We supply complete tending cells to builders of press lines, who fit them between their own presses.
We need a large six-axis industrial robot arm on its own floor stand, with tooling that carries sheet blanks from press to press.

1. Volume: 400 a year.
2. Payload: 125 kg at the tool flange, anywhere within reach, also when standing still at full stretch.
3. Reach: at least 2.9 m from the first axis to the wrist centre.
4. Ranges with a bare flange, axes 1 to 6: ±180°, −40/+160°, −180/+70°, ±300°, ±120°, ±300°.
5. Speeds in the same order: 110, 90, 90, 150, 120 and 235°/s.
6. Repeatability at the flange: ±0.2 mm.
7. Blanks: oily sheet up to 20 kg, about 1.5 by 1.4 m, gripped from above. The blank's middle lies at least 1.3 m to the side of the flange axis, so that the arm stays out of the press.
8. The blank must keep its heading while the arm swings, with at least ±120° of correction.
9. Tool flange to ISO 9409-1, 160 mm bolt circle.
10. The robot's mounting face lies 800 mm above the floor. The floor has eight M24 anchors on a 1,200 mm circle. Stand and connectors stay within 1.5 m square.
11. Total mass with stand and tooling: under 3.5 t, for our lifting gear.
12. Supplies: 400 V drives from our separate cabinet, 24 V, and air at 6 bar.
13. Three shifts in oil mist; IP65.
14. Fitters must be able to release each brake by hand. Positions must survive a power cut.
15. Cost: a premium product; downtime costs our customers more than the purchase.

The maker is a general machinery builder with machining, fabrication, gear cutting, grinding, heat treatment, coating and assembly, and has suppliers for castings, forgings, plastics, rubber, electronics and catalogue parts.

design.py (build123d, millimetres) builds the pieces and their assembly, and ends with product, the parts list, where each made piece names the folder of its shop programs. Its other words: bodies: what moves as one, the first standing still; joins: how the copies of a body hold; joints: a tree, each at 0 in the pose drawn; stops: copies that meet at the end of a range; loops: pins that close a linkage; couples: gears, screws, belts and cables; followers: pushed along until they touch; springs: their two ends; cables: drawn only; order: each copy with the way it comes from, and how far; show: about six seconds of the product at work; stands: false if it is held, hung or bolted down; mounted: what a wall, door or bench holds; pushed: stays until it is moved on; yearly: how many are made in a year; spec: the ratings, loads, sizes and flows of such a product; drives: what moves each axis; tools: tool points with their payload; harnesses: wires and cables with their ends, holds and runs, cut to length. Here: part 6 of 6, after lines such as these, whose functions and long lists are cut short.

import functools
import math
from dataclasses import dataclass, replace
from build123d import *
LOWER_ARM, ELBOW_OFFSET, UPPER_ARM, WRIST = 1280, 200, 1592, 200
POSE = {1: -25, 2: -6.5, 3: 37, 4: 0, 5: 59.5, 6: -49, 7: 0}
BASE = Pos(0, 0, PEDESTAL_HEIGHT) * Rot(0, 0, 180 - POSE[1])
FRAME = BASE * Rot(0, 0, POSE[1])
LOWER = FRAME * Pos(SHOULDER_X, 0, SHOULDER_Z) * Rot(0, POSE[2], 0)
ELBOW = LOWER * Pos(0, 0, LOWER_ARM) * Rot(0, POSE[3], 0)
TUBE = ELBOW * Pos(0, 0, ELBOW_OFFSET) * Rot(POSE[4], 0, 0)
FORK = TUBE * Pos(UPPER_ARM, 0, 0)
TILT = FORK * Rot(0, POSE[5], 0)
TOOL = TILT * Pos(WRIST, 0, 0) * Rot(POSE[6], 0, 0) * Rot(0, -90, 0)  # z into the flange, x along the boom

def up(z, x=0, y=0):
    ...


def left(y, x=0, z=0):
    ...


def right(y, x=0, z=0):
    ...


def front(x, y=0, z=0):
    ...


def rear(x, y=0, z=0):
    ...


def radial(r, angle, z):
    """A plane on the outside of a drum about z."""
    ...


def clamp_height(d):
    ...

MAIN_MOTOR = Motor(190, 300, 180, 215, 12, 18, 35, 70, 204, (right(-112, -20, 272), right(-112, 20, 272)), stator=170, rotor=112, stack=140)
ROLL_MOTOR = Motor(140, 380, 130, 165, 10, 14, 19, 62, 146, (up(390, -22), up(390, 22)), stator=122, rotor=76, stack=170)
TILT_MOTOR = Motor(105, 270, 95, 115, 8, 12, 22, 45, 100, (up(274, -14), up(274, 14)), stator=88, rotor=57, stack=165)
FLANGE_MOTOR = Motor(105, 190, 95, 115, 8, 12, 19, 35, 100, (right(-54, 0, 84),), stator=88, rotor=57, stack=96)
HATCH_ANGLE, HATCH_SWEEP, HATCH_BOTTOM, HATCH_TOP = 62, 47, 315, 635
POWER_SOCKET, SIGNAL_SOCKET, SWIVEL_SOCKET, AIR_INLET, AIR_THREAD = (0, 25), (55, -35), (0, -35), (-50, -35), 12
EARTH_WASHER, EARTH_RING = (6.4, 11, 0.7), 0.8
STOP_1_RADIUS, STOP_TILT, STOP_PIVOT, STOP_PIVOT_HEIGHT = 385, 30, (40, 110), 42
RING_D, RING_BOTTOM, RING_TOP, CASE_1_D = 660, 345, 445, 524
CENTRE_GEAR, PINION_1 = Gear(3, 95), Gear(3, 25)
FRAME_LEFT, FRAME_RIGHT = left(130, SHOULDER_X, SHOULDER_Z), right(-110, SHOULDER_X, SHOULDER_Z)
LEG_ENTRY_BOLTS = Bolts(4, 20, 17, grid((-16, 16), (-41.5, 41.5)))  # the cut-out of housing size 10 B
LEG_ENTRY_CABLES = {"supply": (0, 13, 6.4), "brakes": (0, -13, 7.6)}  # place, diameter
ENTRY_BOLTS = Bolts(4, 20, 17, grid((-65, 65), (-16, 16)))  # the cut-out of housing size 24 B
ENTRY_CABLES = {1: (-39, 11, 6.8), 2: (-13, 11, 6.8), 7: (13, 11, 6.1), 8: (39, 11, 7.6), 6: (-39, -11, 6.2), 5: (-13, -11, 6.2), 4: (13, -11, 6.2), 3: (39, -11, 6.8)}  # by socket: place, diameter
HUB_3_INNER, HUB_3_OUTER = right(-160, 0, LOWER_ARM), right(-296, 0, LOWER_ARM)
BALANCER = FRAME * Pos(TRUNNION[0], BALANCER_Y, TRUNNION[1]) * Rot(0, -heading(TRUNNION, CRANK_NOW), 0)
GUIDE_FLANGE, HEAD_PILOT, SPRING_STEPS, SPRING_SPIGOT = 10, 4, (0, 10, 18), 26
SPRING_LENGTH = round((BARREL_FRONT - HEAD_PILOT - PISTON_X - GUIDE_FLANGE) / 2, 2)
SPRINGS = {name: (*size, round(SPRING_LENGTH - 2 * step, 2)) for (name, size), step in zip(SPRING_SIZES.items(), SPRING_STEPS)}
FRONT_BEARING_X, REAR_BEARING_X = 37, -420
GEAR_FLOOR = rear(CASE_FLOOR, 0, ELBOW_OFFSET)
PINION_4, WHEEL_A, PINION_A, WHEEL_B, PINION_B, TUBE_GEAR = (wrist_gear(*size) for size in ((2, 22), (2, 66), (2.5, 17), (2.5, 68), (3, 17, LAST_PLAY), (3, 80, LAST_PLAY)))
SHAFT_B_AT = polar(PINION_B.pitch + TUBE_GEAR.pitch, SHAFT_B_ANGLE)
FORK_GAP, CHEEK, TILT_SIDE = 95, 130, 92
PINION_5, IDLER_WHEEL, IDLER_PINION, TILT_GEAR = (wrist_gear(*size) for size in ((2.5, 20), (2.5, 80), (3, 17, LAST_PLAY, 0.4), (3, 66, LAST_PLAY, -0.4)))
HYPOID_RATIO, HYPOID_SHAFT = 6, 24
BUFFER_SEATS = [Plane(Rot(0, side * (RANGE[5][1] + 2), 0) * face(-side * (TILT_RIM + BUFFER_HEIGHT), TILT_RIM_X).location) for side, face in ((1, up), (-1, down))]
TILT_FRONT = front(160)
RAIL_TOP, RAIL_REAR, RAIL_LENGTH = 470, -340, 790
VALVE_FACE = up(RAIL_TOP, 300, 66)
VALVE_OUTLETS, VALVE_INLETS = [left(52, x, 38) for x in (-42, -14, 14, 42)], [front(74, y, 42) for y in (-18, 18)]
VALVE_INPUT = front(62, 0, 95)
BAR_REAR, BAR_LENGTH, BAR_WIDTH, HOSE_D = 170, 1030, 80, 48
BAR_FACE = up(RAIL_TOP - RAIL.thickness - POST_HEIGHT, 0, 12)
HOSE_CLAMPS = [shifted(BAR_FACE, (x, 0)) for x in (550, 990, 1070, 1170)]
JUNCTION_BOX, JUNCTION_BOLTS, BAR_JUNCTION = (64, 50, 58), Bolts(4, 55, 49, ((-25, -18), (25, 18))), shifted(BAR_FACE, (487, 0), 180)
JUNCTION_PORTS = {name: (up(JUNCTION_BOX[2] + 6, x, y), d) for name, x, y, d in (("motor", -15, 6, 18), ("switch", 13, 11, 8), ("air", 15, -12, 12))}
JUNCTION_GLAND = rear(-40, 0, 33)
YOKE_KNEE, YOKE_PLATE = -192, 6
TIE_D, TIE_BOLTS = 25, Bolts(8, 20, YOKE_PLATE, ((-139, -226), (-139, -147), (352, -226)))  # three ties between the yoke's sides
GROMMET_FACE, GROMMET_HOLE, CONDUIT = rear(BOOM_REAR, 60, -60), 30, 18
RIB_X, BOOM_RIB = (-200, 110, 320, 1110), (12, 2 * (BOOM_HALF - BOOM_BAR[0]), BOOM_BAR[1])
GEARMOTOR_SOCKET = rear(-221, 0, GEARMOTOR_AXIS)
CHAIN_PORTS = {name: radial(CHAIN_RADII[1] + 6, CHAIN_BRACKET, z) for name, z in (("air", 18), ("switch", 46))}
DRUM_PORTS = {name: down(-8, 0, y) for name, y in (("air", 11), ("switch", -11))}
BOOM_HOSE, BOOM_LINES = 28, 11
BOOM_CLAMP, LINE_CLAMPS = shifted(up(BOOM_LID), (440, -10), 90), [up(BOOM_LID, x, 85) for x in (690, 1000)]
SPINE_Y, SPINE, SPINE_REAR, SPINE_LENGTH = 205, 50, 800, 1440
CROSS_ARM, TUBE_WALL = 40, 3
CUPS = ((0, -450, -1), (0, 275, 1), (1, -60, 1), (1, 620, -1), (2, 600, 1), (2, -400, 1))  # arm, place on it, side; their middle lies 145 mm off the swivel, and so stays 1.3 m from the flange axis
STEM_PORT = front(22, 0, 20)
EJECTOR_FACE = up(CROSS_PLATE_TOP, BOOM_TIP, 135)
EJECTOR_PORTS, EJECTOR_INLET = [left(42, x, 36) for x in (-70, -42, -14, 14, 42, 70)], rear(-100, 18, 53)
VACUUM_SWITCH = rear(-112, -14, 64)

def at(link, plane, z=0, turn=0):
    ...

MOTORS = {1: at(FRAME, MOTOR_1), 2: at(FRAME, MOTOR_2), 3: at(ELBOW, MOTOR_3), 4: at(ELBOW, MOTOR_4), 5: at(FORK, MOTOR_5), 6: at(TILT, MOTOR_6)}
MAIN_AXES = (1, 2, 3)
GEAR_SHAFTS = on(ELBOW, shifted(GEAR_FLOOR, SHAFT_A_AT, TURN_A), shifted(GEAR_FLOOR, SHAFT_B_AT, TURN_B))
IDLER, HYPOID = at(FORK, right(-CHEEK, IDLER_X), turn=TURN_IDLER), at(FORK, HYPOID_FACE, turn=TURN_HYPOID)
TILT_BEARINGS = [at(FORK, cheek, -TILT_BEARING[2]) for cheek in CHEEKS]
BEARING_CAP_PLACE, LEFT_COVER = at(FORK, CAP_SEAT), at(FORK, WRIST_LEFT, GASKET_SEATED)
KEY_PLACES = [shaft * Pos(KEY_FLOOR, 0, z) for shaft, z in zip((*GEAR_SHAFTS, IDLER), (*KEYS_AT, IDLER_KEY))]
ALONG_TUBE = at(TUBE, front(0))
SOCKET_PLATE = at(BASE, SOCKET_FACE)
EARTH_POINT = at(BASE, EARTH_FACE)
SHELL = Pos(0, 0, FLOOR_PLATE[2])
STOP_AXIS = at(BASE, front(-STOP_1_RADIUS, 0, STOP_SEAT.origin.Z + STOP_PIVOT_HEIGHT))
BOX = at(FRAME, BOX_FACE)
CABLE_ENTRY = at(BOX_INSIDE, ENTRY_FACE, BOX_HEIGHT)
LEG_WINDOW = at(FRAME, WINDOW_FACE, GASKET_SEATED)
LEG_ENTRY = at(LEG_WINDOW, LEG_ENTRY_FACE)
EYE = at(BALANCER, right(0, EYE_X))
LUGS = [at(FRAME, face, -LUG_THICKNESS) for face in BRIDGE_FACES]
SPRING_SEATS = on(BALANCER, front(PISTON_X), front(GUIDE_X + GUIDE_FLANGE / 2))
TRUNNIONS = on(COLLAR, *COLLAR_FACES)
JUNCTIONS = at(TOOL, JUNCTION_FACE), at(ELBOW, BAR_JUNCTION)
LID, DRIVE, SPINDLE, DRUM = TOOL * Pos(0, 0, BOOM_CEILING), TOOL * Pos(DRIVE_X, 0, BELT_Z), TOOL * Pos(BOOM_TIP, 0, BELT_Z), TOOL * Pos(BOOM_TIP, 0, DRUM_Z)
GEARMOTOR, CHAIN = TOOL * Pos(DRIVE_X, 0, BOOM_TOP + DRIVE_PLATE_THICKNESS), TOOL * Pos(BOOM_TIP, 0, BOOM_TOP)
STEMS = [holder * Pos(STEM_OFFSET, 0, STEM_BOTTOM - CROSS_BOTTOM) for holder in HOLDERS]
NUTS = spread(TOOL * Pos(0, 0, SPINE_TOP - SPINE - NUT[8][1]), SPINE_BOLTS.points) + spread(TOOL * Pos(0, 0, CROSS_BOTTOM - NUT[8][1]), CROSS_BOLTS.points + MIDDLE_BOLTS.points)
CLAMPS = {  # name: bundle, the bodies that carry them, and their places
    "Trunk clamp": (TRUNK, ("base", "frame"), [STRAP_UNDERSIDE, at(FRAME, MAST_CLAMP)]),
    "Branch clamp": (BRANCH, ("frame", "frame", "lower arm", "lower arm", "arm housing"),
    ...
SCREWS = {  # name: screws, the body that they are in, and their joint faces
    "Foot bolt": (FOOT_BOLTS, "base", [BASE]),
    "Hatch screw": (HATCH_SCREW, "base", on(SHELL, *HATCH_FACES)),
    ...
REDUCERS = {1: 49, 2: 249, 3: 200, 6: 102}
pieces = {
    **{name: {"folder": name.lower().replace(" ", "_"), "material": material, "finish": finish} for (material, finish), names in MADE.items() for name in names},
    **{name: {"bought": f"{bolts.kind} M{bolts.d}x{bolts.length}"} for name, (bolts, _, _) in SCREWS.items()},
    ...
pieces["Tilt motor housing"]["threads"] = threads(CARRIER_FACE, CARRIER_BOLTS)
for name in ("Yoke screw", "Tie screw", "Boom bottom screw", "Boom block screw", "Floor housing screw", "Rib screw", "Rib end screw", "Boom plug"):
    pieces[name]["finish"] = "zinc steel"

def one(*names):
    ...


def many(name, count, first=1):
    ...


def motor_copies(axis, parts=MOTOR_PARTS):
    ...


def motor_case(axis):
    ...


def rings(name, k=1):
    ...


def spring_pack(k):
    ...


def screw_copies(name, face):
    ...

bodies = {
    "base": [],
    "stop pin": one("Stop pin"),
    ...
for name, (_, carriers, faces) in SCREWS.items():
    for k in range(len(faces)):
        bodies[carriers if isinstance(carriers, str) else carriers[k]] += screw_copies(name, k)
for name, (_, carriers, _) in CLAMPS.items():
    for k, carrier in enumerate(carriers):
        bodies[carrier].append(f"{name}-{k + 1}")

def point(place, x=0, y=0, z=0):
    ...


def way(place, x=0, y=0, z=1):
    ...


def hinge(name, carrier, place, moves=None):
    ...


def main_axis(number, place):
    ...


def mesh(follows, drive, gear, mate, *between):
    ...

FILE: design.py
def geared(follows, drive, ratio, *between):
    return {"follows": follows, "drive": drive, "ratio": ratio, "between": one(*between), "unit": True}


def drive(axis, rated, peak, speed):
    return {"joint": f"axis {axis}", "by": motor_copies(axis, ("stator", "rotor")), "rated": rated, "peak": peak, "speed": speed, "brake": True}


def joined(how, piece, *others):
    return [[*one(other, piece), how] for other in others]


def put(place, travel, *names):
    """The copies come in against the z of that place, or along it if travel is negative."""
    return {"put": one(*names), "from": way(place, z=travel), "travel": abs(travel)}


def group(name, first, *steps):
    return {"group": name, "steps": [{"put": first}, *steps]}


def fit(name, place, travel):
    return {"put": [f"@{name}"], "from": way(place, z=travel), "travel": abs(travel)}


def screwed(*names, faces=None):
    return [put(face, SCREWS[name][0].length + 2 - min(0, SCREWS[name][0].grip), *screw_copies(name, k)) for name in names for k, face in enumerate(SCREWS[name][2]) if faces is None or k in faces]


def singly(*names, sink=0):
    """Screws that stand round a shaft or neck go in one by one."""
    return [{**step, "put": [copy], "travel": step["travel"] + sink} for step in screwed(*names) for copy in step["put"]]


def plugged(name, size, first):
    return [put(SCREWS[name][2][0], 20, *many(f"{size} plug seal", len(SCREWS[name][0].points), first)), *screwed(name)]


def clamped(name, *numbers):
    return [step for k in numbers for step in (put(CLAMPS[name][2][k], 20, f"{name}-{k + 1}"), *screwed(f"{name} screw", faces=[k]))]


def motor_unit(axis, o_ring_copy, *pinion):
    """A motor with its O-ring, and with its pinion if it brings one."""
    return group(f"motor {axis}", motor_copies(axis), put(MOTORS[axis], -90, o_ring_copy), *[put(MOTORS[axis], -100, name) for name in pinion])


ACROSS_FRAME, ACROSS_FORK, REARWARD = at(FRAME, right(0)), at(FORK, right(0)), at(ELBOW, rear(0))
# Shaft B brings its front bearing's cone, whose cage passes the tube gear's teeth with the shaft held a little outward.
SHAFT_B_PATH = [[round(length * v, 4) for v in way(at(ELBOW, GEAR_FLOOR), *along)] for length, along in ((35, (0, 0, 1)), (5, (*SHAFT_B_AT, 0)), (75, (0, 0, 1)))]
CROSS_ARM_NAMES = "Inner cross arm", "Middle cross arm", "Outer cross arm"
ALONG_BALANCER, TILT_AXIS = at(BALANCER, front(0)), at(TILT, front(0))
order = [
    {"put": one("Floor plate")}, put(BASE, 50, "Pedestal shell"), put(BASE, 50, *many("Gusset", 8)), put(BASE, 50, "Top plate"), put(BASE, 40, *many("Foot dowel", 2)),
    group("reducer 1", one("Reducer 1 case", "Reducer 1 carrier", "Reducer 1 input"), put(FRAME, 40, "Reducer 1 O-ring"), put(FRAME, -10, "Carrier 1 O-ring"), put(FRAME, 30, "Centre gear"), *screwed("Centre gear screw")),
    group("stop", one("Stop cheek-1"), put(STOP_AXIS, -45, "Stop pivot"), put(STOP_AXIS, -80, "Stop pin"), put(STOP_AXIS, -40, "Stop cheek-2")),
    group("base", one("Base"), put(BASE, 100, "Band"), *screwed("Band screw"), put(BASE, 20, *many("Stop absorber", 2)), fit("stop", BASE, 20), *screwed("Stop cheek screw")),
    group("sleeve", one("Cable sleeve"), put(FRAME, 330, "Sleeve O-ring")),
    group("turntable", one("Frame"), fit("reducer 1", FRAME, -80), *screwed("Ring screw"), put(FRAME, -15, "Turn damper"), *screwed("Turn damper screw", "Level plug"),
          fit("base", FRAME, -30), *screwed("Carrier 1 screw"), put(FRAME, 20, "Sleeve seal"),
          fit("sleeve", FRAME, -600), *screwed("Sleeve screw"), *plugged("Drain plug", "Small", 5), put(FRAME, -100, "Cable strap"), *screwed("Strap screw"),
          put(EARTH_POINT, 10, "Earth lock washer"), *screwed("Earth screw")),
    fit("turntable", BASE, 60), *[put(BASE, 20, name) for name in many("Foot washer", 8)], *singly("Foot bolt"),
    put(BASE, 10, "Sync bracket"), *screwed("Sync bracket screw"),
    motor_unit(1, "Main motor O-ring-1", "Pinion 1"), fit("motor 1", FRAME, 110), *screwed("Main motor screw", faces=[0]), *plugged("Frame oil plug", "Small", 1),
    group("reducer 2", one("Reducer 2 case", "Reducer 2 carrier"), put(ACROSS_FRAME, -300, "Reducer 2 O-ring")), fit("reducer 2", ACROSS_FRAME, 300), *screwed("Case 2 screw"),
    put(ACROSS_FRAME, -70, "Shoulder cover"), *screwed("Shoulder cover screw"), *plugged("Shoulder oil plug", "Large", 1),
    motor_unit(2, "Main motor O-ring-2", "Reducer 2 input"), fit("motor 2", MOTORS[2], 300), *screwed("Main motor screw", faces=[1]),
    put(ACROSS_FRAME, 20, *many("Shoulder damper", 2)), *screwed("Shoulder damper screw"), put(ACROSS_FRAME, 20, "Cable mast"), *screwed("Mast screw"),
    put(ACROSS_FRAME, 15, "Breather"), put(LEG_WINDOW, 20, "Window gasket"), put(LEG_WINDOW, 20, "Window plate"), *screwed("Window screw"),
    group("lower arm", one("Lower arm"), put(ACROSS_FRAME, 80, "Crank pin"), *singly("Crank set screw", sink=4)), fit("lower arm", ACROSS_FRAME, 60), *screwed("Carrier 2 screw"),
    group("reducer 3", one("Reducer 3 case", "Reducer 3 carrier"), put(ACROSS_FRAME, 140, "Reducer 3 O-ring"), put(ACROSS_FRAME, -10, "Carrier 3 O-ring"),
          *screwed("Case 3 oil plug")),
    group("shaft a", one("Shaft A"), put(KEY_PLACES[0] * Rot(0, 90, 0), 10, "Key-1"), put(REARWARD, -50, "Wheel A"), put(REARWARD, -20, *rings("Shaft bearing", 1))),
    group("shaft b", one("Shaft B"), put(KEY_PLACES[1] * Rot(0, 90, 0), 10, "Key-2"), put(REARWARD, 55, "Wheel B"), put(REARWARD, -20, "Shaft bearing inner ring-2")),
    group("tube gear", one("Tube gear"), put(REARWARD, 40, "Tail tube"), put(REARWARD, -20, "Tube shim")),
    group("gear cover", one("Gear cover"), put(REARWARD, -80, "Shaft bush-2"), put(REARWARD, -80, *many("Shaft bearing outer ring", 2, 3))),
    motor_unit(4, "Roll motor O-ring", "Pinion 4"),
    group("upper arm", one("Arm housing"), fit("reducer 3", ACROSS_FRAME, 240), *screwed("Carrier 3 screw"), put(ACROSS_FRAME, 20, *many("Elbow damper", 2)), *screwed("Elbow damper screw", "Elbow oil plug"),
          put(REARWARD, -70, *rings("Front bearing")), put(REARWARD, -20, "Tube seal"), put(REARWARD, -540, "Arm tube"), put(REARWARD, 90, *rings("Rear bearing")), fit("shaft a", REARWARD, 100),
          put(REARWARD, 90, "Shaft bush-1"), put(REARWARD, 90, "Shaft bearing outer ring-2"), put(REARWARD, 20, "Tube gear dowel"), fit("tube gear", REARWARD, 80), *screwed("Tube gear screw"),
          {"put": ["@shaft b"], "path": SHAFT_B_PATH},
          put(REARWARD, 20, *many("Shaft shim", 2)), put(REARWARD, 20, *many("Shaft bearing inner ring", 2, 3)),
          put(REARWARD, 20, *many("Gear cover dowel", 2)), fit("gear cover", REARWARD, 100),
          *screwed("Gear cover screw", "Gear case plug"), *plugged("Gear cover oil plug", "Large", 3), put(REARWARD, 25, "Tail seal"), fit("motor 4", MOTORS[4], 70), *screwed("Roll motor screw")),
    fit("upper arm", ACROSS_FRAME, -150), *screwed("Case 3 screw"), put(ACROSS_FRAME, 20, "Elbow cover"), *screwed("Elbow cover screw"),
    motor_unit(3, "Main motor O-ring-3", "Reducer 3 input"), fit("motor 3", MOTORS[3], 350), *screwed("Main motor screw", faces=[2]),
    group("spring guide", one("Spring guide"), put(ALONG_BALANCER, 100, "Guide bush")), group("piston", one("Piston"), put(ALONG_BALANCER, -30, "Piston band")),
    group("rod", one("Rod"), put(ALONG_BALANCER, 45, "Eye stud"), put(ALONG_BALANCER, 35, "Rod eye"), put(EYE, 40, *rings("Eye bearing")), put(EYE, 20, "Eye retainer"), *screwed("Eye retainer screw")),
    # The springs are pressed in with the piston, whose bolt gets 700 Nm against the eye; two jack screws through the lid then hold them while the eye goes on its pin.
    group("balancer", one("Barrel"), put(ALONG_BALANCER, 450, "Collar"), put(ALONG_BALANCER, 40, "Barrel head"), put(ALONG_BALANCER, -930, "Guide ring"), put(ALONG_BALANCER, 20, "Rod wiper"),
          put(ALONG_BALANCER, -930, *spring_pack(2)), fit("spring guide", ALONG_BALANCER, -540), put(ALONG_BALANCER, -480, *spring_pack(1)), fit("rod", ALONG_BALANCER, 890),
          fit("piston", ALONG_BALANCER, -90), *screwed("Piston bolt"), put(ALONG_BALANCER, -30, "Barrel lid"), *screwed("Barrel lid screw", "Jack hole plug"),
          *[put(lug, 50, f"{name}-{k + 1}") for k, lug in enumerate(LUGS) for name in ("Trunnion sleeve", "Bush", "Lug")]),
    fit("balancer", ACROSS_FRAME, 80), *singly("Lug screw", sink=22), put(ACROSS_FRAME, 20, "Pin washer"), *screwed("Crank pin screw"), put(FRAME, 500, "Cable bridge"), *screwed("Bridge screw"),
    *[put(trunnion, 20, f"Grease nipple-{k + 1}") for k, trunnion in enumerate(TRUNNIONS)],
    group("extender", one("Extender"), put(REARWARD, 20, "Arm dowel-1")), fit("extender", REARWARD, -20), *singly("Tube screw"),
    group("reducer 6", one("Reducer 6 carrier", "Reducer 6 case"), put(TILT_AXIS, 20, "Flange dowel"), put(TILT_AXIS, -90, "Reducer 6 O-ring"), *screwed("Case 6 grease plug")),
    motor_unit(6, "Wrist motor O-ring-2", "Reducer 6 input"), group("axis 6", ["@reducer 6"], fit("motor 6", MOTORS[6], 80), *screwed("Wrist motor screw")),
    group("tool flange", one("Tool flange"), put(TOOL, -20, "Tool dowel")),
    group("tilt housing", one("Tilt housing"), fit("axis 6", TILT_AXIS, 290), *screwed("Case 6 screw"), fit("tool flange", TILT_AXIS, 20), *screwed("Flange screw"),
          put(ACROSS_FORK, -10, "Sync plate"), *screwed("Sync plate screw")),
    group("idler", one("Idler shaft"), put(KEY_PLACES[2] * Rot(0, 90, 0), 10, "Key-3"), put(ACROSS_FORK, 45, "Idler wheel"), put(ACROSS_FORK, 20, "Idler shim"),
          put(ACROSS_FORK, 20, "Idler bearing inner ring-2"), put(ACROSS_FORK, -20, "Idler bearing inner ring-1")),
    group("pinion", one("Pinion housing", "Hypoid pinion"), put(MOTORS[5], -110, "Pinion shim"), put(MOTORS[5], -100, "Wrist motor O-ring-3")), motor_unit(5, "Wrist motor O-ring-1"),
    group("cartridge", one("Hypoid housing", "Hypoid wheel"), put(ACROSS_FORK, -200, "Cartridge shim")),
    group("right cover", one("Right cover"), put(ACROSS_FORK, -80, "Idler bush-2"), put(ACROSS_FORK, -80, "Idler bearing outer ring-2")),
    group("trunnion", one("Hollow trunnion"), put(ACROSS_FORK, 70, "Tilt shim"), put(ACROSS_FORK, 70, "Tilt bearing inner ring-1")),
    group("tilt gear", one("Tilt gear"), put(ACROSS_FORK, -70, "Tilt bearing inner ring-2")),
    group("bearing cap", one("Bearing cap"), put(BEARING_CAP_PLACE, 15, "Cap seal", "Grease nipple-3")),
    group("wrist", one("Wrist housing"), *screwed("Cheek plug", "Sump plug"), put(REARWARD, 20, "Arm dowel-2"), *[put(at(FORK, seat), 20, f"Wrist buffer-{k + 1}") for k, seat in enumerate(BUFFER_SEATS)],
          *[put(cheek, 60, f"{name}-{k + 1}") for k, cheek in enumerate(TILT_BEARINGS) for name in ("Tilt seal", "Tilt bearing outer ring")],
          put(ACROSS_FORK, 40, "Idler bush-1"), put(ACROSS_FORK, 40, "Idler bearing outer ring-1"), fit("tilt housing", TILT_AXIS, 300), put(ACROSS_FORK, 70, *many("Tilt gear dowel", 2)),
          fit("trunnion", ACROSS_FORK, -70), fit("tilt gear", ACROSS_FORK, 70), *screwed("Trunnion screw", "Tilt gear screw"), fit("bearing cap", BEARING_CAP_PLACE, 30), *screwed("Bearing cap screw"),
          fit("cartridge", ACROSS_FORK, 220), *screwed("Hypoid screw"), put(ACROSS_FORK, 50, "Pinion 5"), fit("idler", ACROSS_FORK, 80), put(ACROSS_FORK, 15, *many("Right cover dowel", 2)),
          fit("right cover", ACROSS_FORK, 90), *screwed("Right cover screw"), *plugged("Wrist oil plug", "Small", 3), fit("pinion", MOTORS[5], 230), fit("motor 5", MOTORS[5], 160), *screwed("Tilt motor screw"),
          put(MOTORS[5], 20, "Cable carrier"), *screwed("Cable carrier screw"),
          # The wrist's own harness is laid, plugged and clamped here, on the bench.
          *clamped("Twig clamp", 3), *clamped("Wire clamp", 0), *clamped("Power lead clamp", 0), *clamped("Signal lead clamp", 0),
          put(ACROSS_FORK, -50, "Left gasket"), put(ACROSS_FORK, -50, "Left cover"), *screwed("Left cover screw")),
    # Its free tail is drawn back through the tube, one M12 plug behind the other, as the wrist is offered up.
    fit("wrist", ALONG_TUBE, 380), *singly("Wrist screw"),
    put(BOX, 20, "Box floor"), *screwed("Box screw"), put(BOX, 20, *many("Measurement board spacer", 4)), put(BOX, 20, "Measurement board"), *screwed("Measurement board screw"),
    put(ACROSS_FRAME, 20, "Arm bracket"), *screwed("Arm bracket screw"), put(REARWARD, 20, "Tail bracket"), *screwed("Tail bracket screw"),
    group("rail", one("Rail"), put(ACROSS_FRAME, -10, "Rail plate", "Rail stay"), *screwed("Rail screw", "Rail tip screw"), put(ELBOW, 10, "Elbow bracket", "Valve island"), *screwed("Elbow bracket screw", "Valve screw"),
          put(ELBOW, -50, *many("Hose post", 2)), put(ELBOW, -30, "Hose bar"), *screwed("Hose post screw"), *clamped("Hose clamp", *range(4)),
          put(ELBOW, 20, "Junction box-2"), *screwed("Junction box screw", faces=[1])),
    fit("rail", ELBOW, 200), *screwed("Rail plate screw", "Rail stay screw"),
    # The arm's harness is laid here, and plugged to the wrist's on the rail; its clamp in the base is closed through the pedestal's hatch.
    *clamped("Trunk clamp", 0, 1), *clamped("Branch clamp", *range(5)), *clamped("Twig clamp", *range(3)),
    group("sockets", one("Socket plate"), put(SOCKET_PLATE, 30, "Power socket", "Signal socket", "Swivel socket", "Air coupling"), put(SOCKET_PLATE, -15, "Air coupling nut"),
          *screwed("Power socket screw", "Signal socket screw")),
    fit("sockets", SOCKET_PLATE, 30), *screwed("Socket plate screw"), put(at(SHELL, radial(0, HATCH_ANGLE, 0)), 20, "Hatch cover"), *screwed("Hatch screw"),
    put(ACROSS_FRAME, -30, *many("Brake board spacer", 4)), put(ACROSS_FRAME, -50, "Brake board"), *screwed("Brake board screw"),
    put(BOX, 60, "Box gasket-1"), put(BOX, 150, "Box shell"), put(BOX, 20, "Box gasket-2"), put(BOX, 20, "Box lid"), *screwed("Box lid screw"), put(BOX, 20, "Cable entry"), *screwed("Cable entry screw"),
    put(ACROSS_FRAME, -20, "Bay gasket"), put(ACROSS_FRAME, -20, "Bay cover"), *screwed("Bay screw"), put(LEG_ENTRY, 20, "Leg entry"), *screwed("Leg entry screw"),
    group("adapter", one("Adapter"), put(TOOL, -20, "Yoke dowel")), fit("adapter", TOOL, -40),
    group("coupling", one("Yoke roof"), put(TOOL, -20, "Yoke doubler"), put(at(TOOL, left(0)), 10, "Yoke side-1"), put(at(TOOL, right(0)), 10, "Yoke side-2"),
          put(TOOL, -220, *many("Yoke tie", len(TIE_BOLTS.points))), *screwed("Tie screw"), put(JUNCTIONS[0], 10, "Junction box"), *screwed("Junction box screw", faces=[0])),
    fit("coupling", TOOL, -30), put(TOOL, -30, "Clamp ring"), *screwed("Tool screw"),
    group("spindle", one("Swivel pulley"), put(TOOL, -35, *rings("Swivel bearing", 1)), put(TOOL, 35, *rings("Swivel bearing", 2)), put(TOOL, -35, "Swivel housing-1"), put(TOOL, 35, "Swivel housing-2")),
    group("swivel drive", one("Gearmotor case", "Gearmotor shaft"), put(TOOL, -70, "Drive plate"), *screwed("Gearmotor screw"), put(TOOL, -30, "Drive pulley")),

    group("boom", one("Boom bottom"), put(TOOL, 20, *many("Boom bar", 2), "Boom block"), put(TOOL, 80, "Boom nose"), put(TOOL, 80, *many("Boom rib", len(RIB_X))), fit("spindle", TOOL, 80),
          *screwed("Boom bottom screw", "Boom block screw", "Floor housing screw", "Rib screw", "Rib end screw", "Boom plug"), put(TOOL, 70, "Toothed belt"), put(TOOL, 20, "Boom top"),
          *screwed("Boom top screw", "Boom tip screw", "Lid housing screw"), fit("swivel drive", TOOL, 70), *screwed("Drive plate screw"),
          put(TOOL, -20, "Tool post"), put(TOOL, 70, "Chain drum"), *screwed("Post top screw"), put(TOOL, 70, "Energy chain"), *screwed("Chain screw")),
    # The lead of motor 7 is plugged in on the bench, and drawn out through the yoke's back as the boom is lifted in.
    fit("boom", TOOL, -220), *screwed("Yoke screw"), put(at(TOOL, GROMMET_FACE), 15, "Grommet"), *clamped("Boom clamp", 0), *clamped("Line clamp", 0, 1), *clamped("Conduit clamp", 0),
    group("cross plate", one("Cross plate"), put(TOOL, 20, "Ejector"), *screwed("Ejector screw")), fit("cross plate", TOOL, -90), *screwed("Post foot screw"),
    *[step for k in (1, 2) for step in (group(f"spine {k}", [f"Spine-{k}"], put(TOOL, SPINE, *many("Spine sleeve", 5, 5 * k - 4))), fit(f"spine {k}", TOOL, -20))],
    *singly("Spine screw"), put(TOOL, -20, *many("Nut", 4)),
    *[group(name, one(name), put(TOOL, CROSS_ARM, *many("Arm sleeve", 4, 1 + 4 * k)), put(TOOL, -20, *many("Holder", 2, 1 + 2 * k)), put(TOOL, 62, *many("Holder screw", 2, 1 + 2 * k)))
      for k, name in enumerate(CROSS_ARM_NAMES)],
    *[fit(name, TOOL, -20) for name in CROSS_ARM_NAMES], *singly("Cross arm screw", "Middle arm screw"), put(TOOL, -20, *many("Nut", len(NUTS) - 4, 5)),
    put(TOOL, -120, *many("Stem", len(CUPS))), *screwed("Stem set screw"), put(TOOL, -20, *many("Suction cup", len(CUPS))),
]

# ---------------------------------------------------------------- wiring
# The controller's cabinet holds the mains fuses, the drives with their current limits, the two-channel stop circuit and the brake contactor; a stop cuts the motor supply and the brakes' RUN line.
# 400 V from six drives, at the power socket: motors 1 to 3, 14 A on 4 mm2; motor 4, 7 A on 1.5 mm2; motors 5 and 6, 5 A on 0.75 mm2. The socket's own earth contact has a lead to the base casting.
# Motors 1 to 3 give their torque up to 2000 rpm, and reach top speed with a weakened field; the peaks of 35 A last a second, within the plugs' and cables' overload.
# Motor 6 has two flying leads, 600 V wires for its power and twisted pairs for the rest; each crosses axis 5 in a screen braid of its own, and has its own plug under the left cover.
# 24 V, 4.1 A, at the signal socket: to the brake board, which fuses each brake by itself, then over the measurement board and the signal cables to the six brakes.
# 24 V, 0.3 A, and the serial link, at the signal socket: the measurement board behind a 0.5 A fuse, which feeds and reads the six resolvers and thermistors, and counts turns on its cell when the supply is off.
# Motors 5 and 6 hang on the wrist's own harness, which meets the arm's in four plug pairs on the rail.
# 400 V, 1.3 A, from a seventh drive, with its 24 V brake line and its encoder's pair in the same cable, at the swivel socket: junction box on the hose bar, dress hose, junction box on the yoke, motor 7.
# 24 V, 0.5 A, and the field bus, at the signal socket: the valve island. Its input 1 feeds and reads the ejector's vacuum switch, by way of both junction boxes, the energy chain and the post.
# Air at 6 bar, at the air coupling: valve island, and from its front valve the same way to the ejector.
MOTOR_TYPES = {1: MAIN_MOTOR, 2: MAIN_MOTOR, 3: MAIN_MOTOR, 4: ROLL_MOTOR, 5: TILT_MOTOR, 6: FLANGE_MOTOR}
MOTOR_SUPPLY = {1: (4, 14, 0.9), 2: (4, 14, 0.9), 3: (4, 14, 0.9), 4: (1.5, 7, 0.6), 5: (0.75, 5, 0.4), 6: (0.75, 4.8, 0.4)}  # mm2, motor amps, brake amps
PHASES = (("U", "brown"), ("V", "black"), ("W", "grey"), ("PE", "green-yellow"))
COLOURS = ("white", "brown", "green", "yellow", "grey", "pink", "blue", "red", "black", "violet")
VALVE = at(ELBOW, VALVE_FACE)
WRIST_LAID = "Cable carrier screw-2"
LAID = "Rail stay screw-2"
IN_BOX = 120  # free length from the cable entry to the measurement board
PORT_PLUGS = {"motor": "M17 8", "switch": "M8 3", "air": "fitting"}
INLINE_X, INLINE_Y, INLINE_Z = -200, CHEEK + 15, 13  # the two plug pairs of motor 6
RAIL_PLUGS_X, RAIL_PLUGS = -80, {"power 5": (-44, "M12 power 4"), "power 6": (-21, "M12 power 4"), "signal 5": (2, "M12 12"), "signal 6": (25, "M12 12")}
RAIL_TAILS = 135, 130, 135, 145  # from each of them to the clamp on either side


def plug(copy, kind, mouth, **words):
    return {"on": one(copy)[0], "by": kind, "at": point(mouth), "out": way(mouth), **words}


def motor_plug(axis, socket, kind, **words):
    return plug(motor_case(axis)[0], kind, at(MOTORS[axis], MOTOR_TYPES[axis].sockets[socket]), keyed="a label on each lead", **words)


def inlet(socket, kind, place, **words):
    return plug("Socket plate", kind, SOCKET_PLATE * Pos(*place, -8) * Rot(180, 0, 0), drawn=f"{socket}-1", **words)


def board_plug(number, board="Measurement board"):
    return {"board": f"{board}-1", "ref": f"J{number}", "keyed": "a label on each lead"}


def clamp(name, number):
    d, _, places = CLAMPS[name]
    return {"by": f"{name}-{number}", "at": point(places[number - 1], z=clamp_height(d)), "along": way(places[number - 1], 1, 0, 0), "after": f"{name} screw-{2 * number}"}


def entry(socket):
    x, y, _ = ENTRY_CABLES[socket]
    return {"by": "Cable entry-1", "at": point(CABLE_ENTRY, x, y, ENTRY_BOLTS.grip / 2), "along": way(CABLE_ENTRY), "after": "Cable entry screw-4"}


def leg_entry(name):
    x, y, _ = LEG_ENTRY_CABLES[name]
    return {"by": "Leg entry-1", "at": point(LEG_ENTRY, x, y, LEG_ENTRY_BOLTS.grip / 2), "along": way(LEG_ENTRY), "after": "Leg entry screw-4"}


def rail_plugs(out, mates, **words):
    return {f"rail {name}": {"body": "arm housing", "by": kind, "at": point(ELBOW, RAIL_PLUGS_X, y, RAIL_TOP + 14), "out": way(ELBOW, out, 0, 0), "mates": f"{mates}.rail {name}", "keyed": "a label on each lead", **words}
            for name, (y, kind) in RAIL_PLUGS.items()}


def junction_plug(number, port, **words):
    return plug(f"Junction box-{number}", PORT_PLUGS[port], at(JUNCTIONS[number - 1], JUNCTION_PORTS[port][0]), **words)


def inline(kind, side, out, mates):
    return {"body": "tube", "by": kind, "at": point(FORK, INLINE_X, INLINE_Y, side * INLINE_Z), "out": way(FORK, out, 0, 0), "mates": mates}


def breakout(link, place, along):
    return {"at": point(link, *place), "along": way(link, *along)}


def led(link, *places):
    return [point(link, *place) for place in places]


def tied(*via):
    return {"via": list(via), "cover": "ties"}


def sleeved(*via):
    return {"via": list(via), "cover": "orange sleeve"}


def signal_cores(axis):
    """Net, pins, colour and amps. Pins 1 and 6, 2 and 7 and so on are twisted pairs; the brake's pair is thicker."""
    nets = "EXC", f"SIN{axis}", f"COS{axis}", f"PTC{axis}", f"BRAKE{axis}", "EXC_N", "MID", "MID", "GND", "BRAKE_0V"
    brake = f" {0.5 if axis in MAIN_AXES else 0.25} mm2", MOTOR_SUPPLY[axis][2]
    return [[net, str(k + 1), str(k + 1), COLOURS[k] + brake[0] * ("BRAKE" in net), brake[1] if "BRAKE" in net else 0.02] for k, net in enumerate(nets)]


def cable(kind, start, end, nets, first_pins=(1, 1)):
    return {"kind": kind, "from": start, "to": end, "cores": [[net, *(str(pin + k) for pin in first_pins), COLOURS[k], amps] for k, (net, amps) in enumerate(nets)]}


def power_cable(axis, end, start="power"):
    section, amps, _ = MOTOR_SUPPLY[axis]
    first = 4 * axis - 3 if start == "power" else 1
    cores = [[f"{phase}{axis}", str(first + k), str(k + 1), colour, amps * (phase != "PE")] for k, (phase, colour) in enumerate(PHASES)]
    return {"kind": f"4x{section} screened robot cable", "from": start, "to": end, "cores": cores}


def signal_cable(axis, end, start=None):
    return {"kind": "10x0.14 screened twisted-pair robot cable", "d": ENTRY_CABLES[axis][2], "from": start or f"board {axis}", "to": end, "cores": signal_cores(axis)}


def swivel_cable(start, end):
    """Three phases and earth, and two screened pairs."""
    cores = [(f"{phase}7", colour, 1.3 * (phase != "PE")) for phase, colour in PHASES] + [("BRAKE7", "red", 0.4), ("BRAKE7_0V", "violet", 0.4), ("DSL_A", "white", 0.15), ("DSL_B", "blue", 0.15)]
    return {"kind": "8x0.5 screened hybrid robot cable", "d": 8.5, "from": start, "to": end, "cores": [[net, str(k + 1), str(k + 1), colour, amps] for k, (net, colour, amps) in enumerate(cores)]}


def switch_lead(start, end):
    cores = ("VALVE_24V", "1", "brown"), ("VALVE_0V", "3", "blue"), ("BLANK_HELD", "4", "black")  # pins to IEC 60947-5-2
    return {"kind": "3x0.25 white cable", "d": 4.5, "from": start, "to": end, "cores": [[net, pin, pin, colour, 0.05] for net, pin, colour in cores]}


def flying_lead(name, kind, side, lengths, wires):
    """One of the two leads that come with motor 6."""
    gland = at(MOTORS[6], FLANGE_MOTOR.sockets[0]) * Pos(-6 * side, 0, 0)
    return {"name": f"Motor 6 {name} lead", "after": WRIST_LAID, "wires": wires, "holds": {"cheek": clamp(f"{name.title()} lead clamp", 1)},
            "ends": {"plug": inline(kind, side, 1, f"Wrist harness.{name} 6"), "motor": plug(motor_case(6)[0], "lead", gland)},
            "runs": [{"via": ["plug", lengths[0], "cheek", lengths[1], *led(FORK, (-50, 160, 14 * side), (-15, 163, 8 * side), (0, 140, 6 * side)), "motor"], "cover": "grey braid"}]}


def hose(start, end):
    return {"kind": "PU hose 8x6 blue", "d": 8, "from": start, "to": end}


arm_harness = {
    "name": "Arm harness", "after": LAID,
    "ends": {
        "power": inlet("Power socket", "heavy-duty 24", POWER_SOCKET, amps=40), "signal": inlet("Signal socket", "M23 17", SIGNAL_SOCKET), "swivel": inlet("Swivel socket", "M23 8", SWIVEL_SOCKET),
        "air": plug("Air coupling", "fitting", SOCKET_PLATE * Pos(*AIR_INLET, -12) * Rot(180, 0, 0)),
        "link": board_plug(7), "brake supply": board_plug(1, "Brake board"), **{f"board {axis}": board_plug(axis) for axis in (3, 4, 5, 6)},
        **{f"power {axis}": motor_plug(axis, 0, "M23 4") for axis in (1, 2, 3, 4)}, **{f"signal {axis}": motor_plug(axis, 1, "M17 12") for axis in (3, 4)},
        **rail_plugs(1, "Wrist harness"), "junction": junction_plug(2, "motor"),
        "valve air": plug("Valve island", "fitting", at(VALVE, VALVE_INLETS[1])), "valve bus": plug("Valve island", "M12 5", at(VALVE, VALVE_INLETS[0])),
    },
    "holds": {
        "inlets": breakout(BASE, (-380, 0, 70), (1, 0, 0)), "base": clamp("Trunk clamp", 1), "mast": clamp("Trunk clamp", 2),
        "mast top": breakout(FRAME, (5, 0, 960), (0, 0, 1)), "deck": breakout(FRAME, (40, 215, 850), (0, 0, -1)),
        **{f"entry {socket}": entry(socket) for socket in (3, 4, 5, 6, 7)}, "leg": leg_entry("supply"),
        "box": breakout(FRAME, (-66, 165, 850), (0, -0.1, 1)), "arch": breakout(FRAME, (-240, -240, 1105), (-0.2, -1, 0)),
        "bridge": clamp("Branch clamp", 1), "shoulder": clamp("Branch clamp", 2), "arm foot": clamp("Branch clamp", 3), "arm": clamp("Branch clamp", 4), "elbow": clamp("Branch clamp", 5),
        "rail nose": breakout(ELBOW, (465, -230, 340), (-0.1, 1, 0.4)), "stay": breakout(ELBOW, (260, 120, 335), (-0.4, 1, -0.1)),
        "rail": clamp("Twig clamp", 1),
    },
    "runs": [
        tied("power", 305, "inlets"), tied("signal", 315, "inlets"), tied("swivel", 315, "inlets"), ["air", 315, "inlets"], ["inlets", 132, "base"],
        ["base", 1095, *led(BASE, (-120, 0, 62), (-20, 0, 150), (0, 0, 300), (0, 0, 600)), "mast"], ["mast", 70, "mast top"],
        ["mast top", 530, *led(FRAME, (-40, -70, 1030), (-130, -200, 990), (-190, -245, 880)), "power 1"],
        tied("mast top", 365, *led(FRAME, (20, 110, 1020), (35, 200, 950)), "deck"),
        ["deck", 185, "entry 7", IN_BOX, "link"],
        ["deck", 385, *led(FRAME, (90, 240, 690), (155, 220, 600)), "leg", 310, *led(FRAME, (180, 60, 593), (260, 10, 585)), "brake supply"],
        sleeved("deck", 675, *led(FRAME, (110, 270, 680), (260, 380, 600), (380, 440, 630)), "power 2"),
        tied("mast top", 435, *led(FRAME, (-50, -50, 1070), (-170, -140, 1105)), "arch"),
        *[[f"board {axis}", IN_BOX, f"entry {axis}", length, "box"] for axis, length in ((3, 155), (4, 150), (5, 150), (6, 155))],
        tied("box", 600, *led(FRAME, (-90, 130, 980), (-190, -20, 1090)), "arch"),
        ["arch", 111, "bridge"], tied("bridge", 365, *led(FRAME, (-240, -520, 1105), (-190, -595, 1105)), "shoulder"),
        ["shoulder", 935, *led(FRAME, (60, -640, 1080), (190, -690, 950), (310, -660, 950), (350, -580, 1080)), "arm foot"],
        tied("arm foot", 640, *led(LOWER, (0, -520, 520), (-30, -390, 730)), "arm"),
        ["arm", 1075, *led(LOWER, (-80, -370, 1100), (0, -390, 1300)), "elbow"],
        tied("elbow", 270, *led(ELBOW, (450, -325, 250)), "rail nose"),
        tied("rail nose", 435, *led(ELBOW, (400, -50, 360)), "stay"),
        *[sleeved("stay", length, *led(ELBOW, place), end)
          for end, length, place in (("power 4", 265, (175, 200, 235)), ("signal 4", 305, (185, 235, 250)), ("power 3", 510, (270, 360, 150)), ("signal 3", 530, (250, 350, 130)))],
        ["rail nose", 420, *led(ELBOW, (440, -120, 470), (440, 0, 535), (435, 80, 520)), "valve air"], ["rail nose", 370, *led(ELBOW, (435, -130, 480), (450, -20, 545), (452, 42, 520)), "valve bus"],
        ["rail nose", 510, *led(ELBOW, (510, -130, 460), (510, -95, 600), (505, -35, 640)), "junction"],
        tied("rail nose", 620, *led(ELBOW, (475, -110, 450), (400, -60, 515), (280, -20, 500)), "rail"), *[["rail", length, f"rail {name}"] for name, length in zip(RAIL_PLUGS, RAIL_TAILS)],
    ],
    "cables": [
        *[power_cable(axis, f"power {axis}") for axis in (1, 2, 3, 4)], *[signal_cable(axis, f"signal {axis}") for axis in (3, 4)],
        *[kind(axis, f"rail {name} {axis}") for name, kind in (("power", power_cable), ("signal", signal_cable)) for axis in (5, 6)], swivel_cable("swivel", "junction"),
        cable("6x0.25 screened twisted-pair robot cable", "signal", "link", [("+24V", 0.3), ("TX_A", 0.02), ("RX_A", 0.02), ("GND", 0.3), ("TX_B", 0.02), ("RX_B", 0.02)]),
        cable("4x0.75 robot cable", "signal", "brake supply", [("+24V", 4.1), ("RUN", 4.1), ("BRAKE_0V", 2.1), ("BRAKE_0V", 2.1)], (7, 1)),
        cable("5x0.25 screened twisted-pair robot cable", "signal", "valve bus", [("SHIELD", 0), ("VALVE_24V", 0.5), ("VALVE_0V", 0.5), ("CAN_H", 0.02), ("CAN_L", 0.02)], (11, 1)),  # pins to CiA 303-1
        hose("air", "valve air"),
    ],
}
wrist_harness = {
    "name": "Wrist harness", "after": WRIST_LAID,
    "ends": {
        **rail_plugs(-1, "Arm harness", after=LAID), "power 5": motor_plug(5, 0, "M12 power 4"), "signal 5": motor_plug(5, 1, "M12 12"),
        "power 6": inline("M12 power 4", 1, -1, "Motor 6 power lead.plug"), "signal 6": inline("M12 12", -1, -1, "Motor 6 signal lead.plug"),
    },
    "holds": {"rail end": clamp("Twig clamp", 2), "tail": clamp("Twig clamp", 3), "extender": clamp("Twig clamp", 4), "cheek": clamp("Wire clamp", 1)},
    "runs": [
        *[[f"rail {name}", length, "rail end"] for name, length in zip(RAIL_PLUGS, RAIL_TAILS)],
        tied("rail end", 840, *led(ELBOW, (-560, -15, 490), (-740, -5, 400), (-760, 0, 260)), "tail"), ["tail", 1449, "extender"],
        ["extender", 135, "power 5"], ["extender", 140, "signal 5"],
        tied("extender", 596, *led(TUBE, (844, 48, 0), (950, 62, 0)), *led(FORK, (-470, 68, 0), (-425, 87, 0), (-400, 130, 0)), "cheek"), ["cheek", 76, "power 6"], ["cheek", 84, "signal 6"],
    ],
    "cables": [kind(axis, f"{name} {axis}", f"rail {name} {axis}") for name, kind in (("power", power_cable), ("signal", signal_cable)) for axis in (5, 6)],
}
EJECTOR = at(TOOL, EJECTOR_FACE)
tool_harnesses = [
    {"name": "Valve hose", "after": LAID, "ends": {"valve": plug("Valve island", "fitting", at(VALVE, VALVE_OUTLETS[-1])), "box": junction_plug(2, "air")},
     "runs": [["valve", 495, *led(VALVE, (55, 110, 110), (100, 60, 200), (165, -30, 160)), "box"]], "cables": [hose("valve", "box")]},
    {"name": "Input lead", "after": LAID, "ends": {"valve": plug("Valve island", "M8 3", at(VALVE, VALVE_INPUT)), "box": junction_plug(2, "switch")},
     "runs": [["valve", 170, *led(VALVE, (160, -35, 125)), "box"]], "cables": [switch_lead("valve", "box")]},
    {"name": "Motor 7 lead", "after": "Drive plate screw-4",
     "ends": {"motor": plug("Gearmotor case", PORT_PLUGS["motor"], at(GEARMOTOR, GEARMOTOR_SOCKET)), "box": junction_plug(1, "motor", after="Conduit clamp screw-2")},
     "holds": {"yoke": {"by": "Grommet-1", "at": point(at(TOOL, GROMMET_FACE), z=-YOKE_PLATE / 2), "along": way(at(TOOL, GROMMET_FACE)), "after": "Grommet-1"}, "boom": clamp("Conduit clamp", 1)},
     "runs": [{"via": ["motor", 260, *led(TOOL, (-135, 30, -95)), "yoke", 1670, *led(TOOL, (-435, 60, -45), (-512, 40, -233), (-351, -150, -380), (200, -175, -384)), "boom",
                       650, *led(TOOL, (700, -165, -250), (770, -50, -215), (720, 30, -205), (600, 85, -215)), "box"], "cover": "conduit 14"}],
     "cables": [swivel_cable("box", "motor")]},
    {"name": "Boom lines", "after": "Yoke screw-16",
     "ends": {**{f"box {port}": junction_plug(1, port) for port in CHAIN_PORTS}, **{f"chain {port}": plug("Energy chain", PORT_PLUGS[port], at(CHAIN, mouth)) for port, mouth in CHAIN_PORTS.items()}},
     "holds": {"rear": clamp("Line clamp", 1), "front": clamp("Line clamp", 2)},
     "runs": [["box air", 235, "rear"], ["box switch", 205, "rear"], tied("rear", 320, "front"), ["front", 395, *led(TOOL, (1110, 150, -255), (1190, 225, -275)), "chain air"],
              ["front", 365, *led(TOOL, (1110, 150, -235), (1190, 230, -220)), "chain switch"]],
     "cables": [hose("box air", "chain air"), switch_lead("box switch", "chain switch")]},
    *[{"name": f"Post {name}", "after": "Post top screw-6",
       "ends": {"drum": plug("Chain drum", PORT_PLUGS[port], at(DRUM, DRUM_PORTS[port])), "ejector": plug("Ejector", PORT_PLUGS[port], at(EJECTOR, mouth), after="Post foot screw-6")},
       "runs": [["drum", length, *led(TOOL, *places), "ejector"]], "cables": [kind("drum", "ejector")]}
      for name, port, kind, mouth, length, places in (
          ("hose", "air", hose, EJECTOR_INLET, 645, ((1450, 8, -420), (1405, 6, -478), (1290, 25, -490), (1215, 100, -500), (1280, 153, -510))),
          ("lead", "switch", switch_lead, VACUUM_SWITCH, 520, ((1450, -9, -415), (1405, -6, -468), (1300, 15, -462), (1235, 70, -475), (1270, 121, -499))))],
]
RESOLVER_WAYS = {1: (680, (-108, 185, 800), (-120, 110, 890), (-135, 0, 940), (-150, -170, 930), (-160, -215, 870)), 2: (750, (-72, 210, 790), (-10, 280, 790), (110, 330, 700), (290, 420, 620), (355, 445, 650))}
HOSE_WAYS = (  # ejector port, the cup that it serves, length, and the way there
    (0, 1, 1435, ((1370, 260, -500), (1200, 270, -470), (1000, 100, -520), (940, -250, -550), (850, -440, -680), (825, -450, -820))),
    (1, 2, 695, ((1400, 300, -540), (1250, 340, -600), (1130, 300, -720), (1110, 275, -830))),
    (2, 4, 745, ((1436, 300, -530), (1420, 480, -560), (1350, 600, -700), (1335, 620, -830))),
    (3, 3, 770, ((1475, 280, -540), (1580, 290, -620), (1640, 120, -700), (1620, -40, -820))),
    (4, 5, 1345, ((1510, 290, -500), (1750, 330, -470), (2050, 370, -540), (2250, 500, -590), (2315, 600, -720), (2305, 600, -830))),
    (5, 6, 1480, ((1560, 250, -490), (1800, 200, -480), (2080, 0, -520), (2240, -290, -560), (2315, -400, -720), (2305, -400, -830))),
)
harnesses = [
    arm_harness, wrist_harness, *tool_harnesses,
    {"name": "Earth lead", "after": "Earth lock washer-1",
     "ends": {"base": {"on": "Earth screw-1", "by": "ring M6", "at": point(EARTH_POINT, z=EARTH_WASHER[2]), "out": way(BASE, -1, 1, 0), "row": way(EARTH_POINT)},
              "socket": plug("Power socket", "ferrule", SOCKET_PLATE * Pos(POWER_SOCKET[0] - 48, POWER_SOCKET[1], -8) * Rot(180, 0, 0))},
     "runs": [["base", 405, *led(BASE, (-370, -85, 70), (-520, -75, 70)), "socket"]], "wires": [["PE", "socket.1", "base.1", "6 mm2 green-yellow"]]},
    flying_lead("power", "M12 power 4", 1, (52, 220), [[f"{phase}6", f"plug.{k + 1}", f"motor.{k + 1}", f"0.75 mm2 {colour} 600 V flex", MOTOR_SUPPLY[6][1] * (phase != "PE")] for k, (phase, colour) in enumerate(PHASES)]),
    flying_lead("signal", "M12 12", -1, (60, 220), [[net, f"plug.{pin}", f"motor.{pin}", f"{0.25 if 'BRAKE' in net else 0.14} mm2 {colour.split()[0]} flex", amps] for net, pin, _, colour, amps in signal_cores(6)]),
    *[{"name": f"Resolver lead {axis}", "after": LAID, "ends": {f"board {axis}": board_plug(axis), "motor": motor_plug(axis, 1, "M17 12")}, "holds": {"entry": entry(axis)},
       "runs": [[f"board {axis}", IN_BOX, "entry", length, *led(FRAME, *places), "motor"]], "cables": [signal_cable(axis, "motor")]} for axis, (length, *places) in RESOLVER_WAYS.items()],
    {"name": "Brake lead", "after": LAID, "ends": {"from": board_plug(2, "Brake board"), "to": board_plug(8)}, "holds": {"leg": leg_entry("brakes"), "entry": entry(8)},
     "runs": [["from", 405, *led(FRAME, (290, -20, 600), (190, 20, 620)), "leg", 415, *led(FRAME, (155, 205, 645), (105, 205, 740), (30, 185, 800)), "entry", IN_BOX, "to"]],
     "cables": [cable("8x0.5 cable", "from", "to", [*((f"BRAKE{axis}", amps) for axis, (_, _, amps) in MOTOR_SUPPLY.items()), *[("BRAKE_0V", 2.1)] * 2])]},
    *[{"name": f"Vacuum hose {cup}", "ends": {"ejector": plug("Ejector", "fitting", at(EJECTOR, EJECTOR_PORTS[port])), "stem": plug(f"Stem-{cup}", "fitting", at(STEMS[cup - 1], STEM_PORT))},
       "runs": [["ejector", length, *led(TOOL, *places), "stem"]], "cables": [hose("ejector", "stem")]} for port, cup, length, places in HOSE_WAYS],
]


def passes(body, link, place, along):
    return [body, point(link, *place), way(link, *along)]


# The user's dress pack: a black hose from junction box to junction box, with the cable of motor 7, the switch's lead, the ejector's air and three spare air lines in it, which are not drawn.
# It is clamped to the arm housing and to the boom, and hangs in one free loop over axes 4 to 6. With boom and hose fitted, the user narrows the ranges of those axes, which are the bare robot's
HOSE_POINTS = [(x, BAR_FACE.origin.Y, BAR_FACE.origin.Z + clamp_height(HOSE_D)) for x in (BAR_JUNCTION.origin.X - JUNCTION_GLAND.origin.X, HOSE_CLAMPS[0].origin.X, HOSE_CLAMPS[-1].origin.X)]
dress_pack = [
    {"d": HOSE_D, "finish": "black rubber", "through": [passes("arm housing", ELBOW, place, (1, 0, 0)) for place in HOSE_POINTS]},
    {"d": BOOM_HOSE, "finish": "black rubber", "through": [
        passes("arm housing", ELBOW, HOSE_POINTS[-1], (1, 0, 0)), passes("arm housing", ELBOW, (UPPER_ARM + 60, -20, 425), (1, -0.1, -0.45)), passes("tool", TOOL, (300, -120, 40), (0.45, -0.15, -1)),
        passes("tool", TOOL, (420, -150, -135), (0.3, 0.1, -1)), passes("tool", at(LID, BOOM_CLAMP), (0, 0, clamp_height(BOOM_HOSE)), (1, 0, 0)), passes("tool", JUNCTIONS[0], tuple(JUNCTION_GLAND.origin), (1, 0, 0))]},
    *[{"d": 10, "finish": "#2f9fdc plastic", "through": [
        passes("arm housing", VALVE, tuple(port.origin), (0, 1, 0)), passes("arm housing", VALVE, (port.origin.X + 20, 70 + 8 * k, 150 + 18 * k), (0.4, -0.6, 1)),
        passes("arm housing", VALVE, (75 + 12 * k, -55, 130 + 14 * k), (0.3, -0.1, -1)), passes("arm housing", JUNCTIONS[1], (JUNCTION_BOX[0] / 2, 14 - 14 * k, 48), (-1, 0, -0.3))]} for k, port in enumerate(VALVE_OUTLETS[:-1])],
]

product = {
    "name": "Six-axis press-tending robot, 125 kg",
    "yearly": 400,
    "pieces": pieces,
    "bodies": bodies,
    # A reducer's input pinion is supplied loose; it is keyed and pressed on its motor's shaft on the bench, and comes in with the motor.
    "joins": [
        *joined("weld", "Pedestal shell", "Floor plate", "Top plate", *many("Gusset", 8)), *joined("weld", "Floor plate", *many("Gusset", 8)), *joined("weld", "Barrel", "Barrel head", "Collar"),
        *joined("weld", "Yoke roof", "Yoke doubler", *many("Yoke side", 2)), *joined("weld", "Yoke doubler", *many("Yoke side", 2)), *joined("weld", "Boom bottom", "Boom nose"),
        *joined("press", "Top plate", *many("Foot dowel", 2)), *joined("press", "Frame", "Sleeve seal"), *joined("press", "Lower arm", "Crank pin"), *joined("press", "Guide ring", "Barrel head", "Rod wiper"),
        *joined("press", "Stop pivot", *many("Stop cheek", 2)), *joined("press", "Piston", "Piston band"), *joined("press", "Spring guide", "Guide bush"),
        *joined("press", "Arm tube", "Tube gear dowel"), *joined("press", "Extender", "Arm dowel-1"), *joined("press", "Wrist housing", "Arm dowel-2"), *joined("press", "Reducer 6 carrier", "Flange dowel"),
        *joined("press", "Adapter", "Yoke dowel"), *joined("press", "Tilt housing", *many("Tilt gear dowel", 2)),
        *joined("press", "Collar", *many("Trunnion sleeve", 2)), *joined("press", "Lug-1", "Bush-1"), *joined("press", "Lug-2", "Bush-2"), *joined("press", "Rod eye", "Eye bearing outer ring"),
        *joined("press", "Crank pin", "Eye bearing inner ring"), *joined("press", "Main motor rotor-1", "Pinion 1"), *joined("press", "Roll motor rotor", "Pinion 4"), *joined("press", "Hypoid wheel", "Pinion 5"),
        *joined("press", "Main motor rotor-2", "Reducer 2 input"), *joined("press", "Main motor rotor-3", "Reducer 3 input"),
        *joined("press", "Flange motor rotor", "Reducer 6 input"),
        *joined("press", "Arm housing", "Front bearing outer ring", "Rear bearing outer ring", "Tube seal", "Shaft bearing outer ring-1", "Shaft bush-1", *many("Gear cover dowel", 2)),
        *joined("press", "Shaft bush-1", "Shaft bearing outer ring-2"), *joined("press", "Shaft bush-2", "Shaft bearing outer ring-4"),
        *joined("press", "Idler bush-1", "Idler bearing outer ring-1"), *joined("press", "Idler bush-2", "Idler bearing outer ring-2"), *joined("press", "Bearing cap", "Cap seal"),
        *joined("press", "Gear cover", "Tail seal", "Shaft bearing outer ring-3", "Shaft bush-2"), *joined("press", "Arm tube", "Front bearing inner ring", "Rear bearing inner ring"), *joined("press", "Tube gear", "Tail tube"),
        *joined("press", "Shaft A", "Wheel A", "Shaft bearing inner ring-1", "Shaft bearing inner ring-3"), *joined("press", "Shaft B", "Wheel B", "Shaft bearing inner ring-2", "Shaft bearing inner ring-4"),
        *joined("press", "Idler shaft", "Idler wheel", *many("Idler bearing inner ring", 2)), *joined("press", "Right cover", "Idler bush-2"),
        *joined("press", "Wrist housing", "Idler bush-1", *many("Tilt bearing outer ring", 2), *many("Tilt seal", 2), *many("Right cover dowel", 2)),
        *joined("press", "Hollow trunnion", "Tilt bearing inner ring-1"), *joined("press", "Tilt gear", "Tilt bearing inner ring-2"), *joined("press", "Tool flange", "Tool dowel"),
        *joined("press", "Gearmotor shaft", "Drive pulley"), *joined("press", "Swivel pulley", *many("Swivel bearing inner ring", 2)),
        *joined("press", "Swivel housing-1", "Swivel bearing outer ring-1"), *joined("press", "Swivel housing-2", "Swivel bearing outer ring-2"),
    ],
    # Axes 1, 2, 3 and 5 have mechanical stops 1.5 to 2 degrees beyond their ranges; axes 4, 6 and 7 end by the controller's limits.
    "joints": [
        main_axis(1, at(BASE, up(RING_BOTTOM))),
        main_axis(2, at(LOWER, left(FRAME_RIGHT.origin.Y))),
        main_axis(3, at(ELBOW, left(HUB_3_INNER.origin.Y))),
        main_axis(4, at(TUBE, front(FRONT_BEARING_X))),
        main_axis(5, at(TILT, left(0))),
        main_axis(6, at(TILT, TILT_FRONT)),
        main_axis(7, SPINDLE),
        hinge("swivel drive", "tool", DRIVE),
        {**hinge("stop pin", "base", STOP_AXIS), "range": [0, 2 * STOP_TILT]},
        hinge("centre gear", "frame", at(FRAME, up(RING_TOP))),
        hinge("rotor 1", "frame", MOTORS[1]), hinge("rotor 2", "frame", MOTORS[2]), hinge("rotor 3", "arm housing", MOTORS[3]),
        hinge("rotor 4", "arm housing", MOTORS[4]), hinge("rotor 5", "tube", MOTORS[5]), hinge("rotor 6", "tilt housing", MOTORS[6] * Rot(180, 0, 0)),
        hinge("shaft a", "arm housing", GEAR_SHAFTS[0] * Rot(180, 0, 0)), hinge("shaft b", "arm housing", GEAR_SHAFTS[1] * Rot(180, 0, 0)),
        hinge("idler", "tube", IDLER * Rot(180, 0, 0)), hinge("hypoid wheel", "tube", HYPOID * Rot(180, 0, 0)),
        hinge("barrel", "frame", at(BALANCER, left(0))),
        {**hinge("rod", "barrel", ALONG_BALANCER), "type": "slide"},
        {**hinge("spring guide", "barrel", ALONG_BALANCER), "type": "slide"},
    ],
    "stops": [{"joint": "stop pin", "at": end, "between": one("Stop pin", f"Stop absorber-{k + 1}")} for k, end in enumerate((0, 2 * STOP_TILT))],
    "followers": [{"joint": "stop pin", "between": one("Stop pin", "Turn damper"), "pushed": True}],
    "loops": [{"between": ["rod", "lower arm"], "at": point(EYE), "axis": way(EYE)}],
    "couples": [
        geared("centre gear", "axis 1", -REDUCERS[1], "Reducer 1 input", "Reducer 1 carrier"),
        mesh("rotor 1", "centre gear", PINION_1, CENTRE_GEAR, "Pinion 1", "Centre gear"),
        geared("rotor 2", "axis 2", REDUCERS[2], "Reducer 2 input", "Reducer 2 carrier"),
        geared("rotor 3", "axis 3", REDUCERS[3], "Reducer 3 input", "Reducer 3 carrier"),
        mesh("shaft b", "axis 4", PINION_B, TUBE_GEAR, "Shaft B", "Tube gear"),
        mesh("shaft a", "shaft b", PINION_A, WHEEL_B, "Shaft A", "Wheel B"),
        mesh("rotor 4", "shaft a", PINION_4, WHEEL_A, "Pinion 4", "Wheel A"),
        mesh("idler", "axis 5", IDLER_PINION, TILT_GEAR, "Idler shaft", "Tilt gear"),
        mesh("hypoid wheel", "idler", PINION_5, IDLER_WHEEL, "Pinion 5", "Idler wheel"),
        geared("rotor 5", "hypoid wheel", HYPOID_RATIO, "Hypoid pinion", "Hypoid wheel"),
        geared("rotor 6", "axis 6", REDUCERS[6], "Reducer 6 input", "Reducer 6 carrier"),
        {"follows": "swivel drive", "drive": "axis 7", "between": one("Drive pulley", "Swivel pulley"), "belt": "Toothed belt-1"},
        {"follows": "spring guide", "drive": "rod", "ratio": 0.5},  # no gearing: it floats between two equal spring packs
    ],
    "springs": [{"copy": f"{name}-{k + 1}", "from": [ends[0], point(seat, z=step)], "to": [ends[1], point(seat, z=SPRING_LENGTH - step)]}
                for name, step in zip(SPRINGS, SPRING_STEPS) for k, (seat, ends) in enumerate(zip(SPRING_SEATS, (("rod", "spring guide"), ("spring guide", "barrel"))))],
    # Rated: motor torque x ratio x efficiency, or the reducer's rating if less; peak is 2.5 times that, except on axis 7, whose current is limited to keep its belt taut. The balancer gives axis 2 another 7 kNm when the arm lies level.
    "drives": [drive(1, 5800, 14500, 110), drive(2, 8500, 21250, 90), drive(3, 5900, 14750, 90), drive(4, 1010, 2500, 150), drive(5, 960, 2400, 120), drive(6, 600, 1500, 235),
               {"joint": "axis 7", "by": one("Gearmotor case", "Gearmotor shaft"), "rated": 120, "peak": 120, "speed": 235, "brake": True}],
    "tools": [{"on": "Tool flange-1", "at": point(TOOL), "payload_kg": 125}],
    "cables": dress_pack,
    "harnesses": harnesses,
    "order": order,
    "show": [
        {"move": {"axis 2": 22, "axis 3": -6, "axis 5": -16}, "seconds": 1},
        {"move": {"axis 2": 0, "axis 3": -12, "axis 5": 12}, "seconds": 0.9},
        {"move": {"axis 1": 185, "axis 6": 60, "axis 7": -125}, "seconds": 2},
        {"move": {"axis 2": 42, "axis 3": -38, "axis 4": 20, "axis 5": -4}, "seconds": 1.1},
        {"move": {f"axis {number}": 0 for number in POSE}, "seconds": 2},
    ],
    "stands": False,
    "mounted": ["Floor plate-1"],  # on eight M24 floor anchors
    "spec": {"grams": 3020000, "mates": [["Tool flange-1", "PCD 160"]]},
}
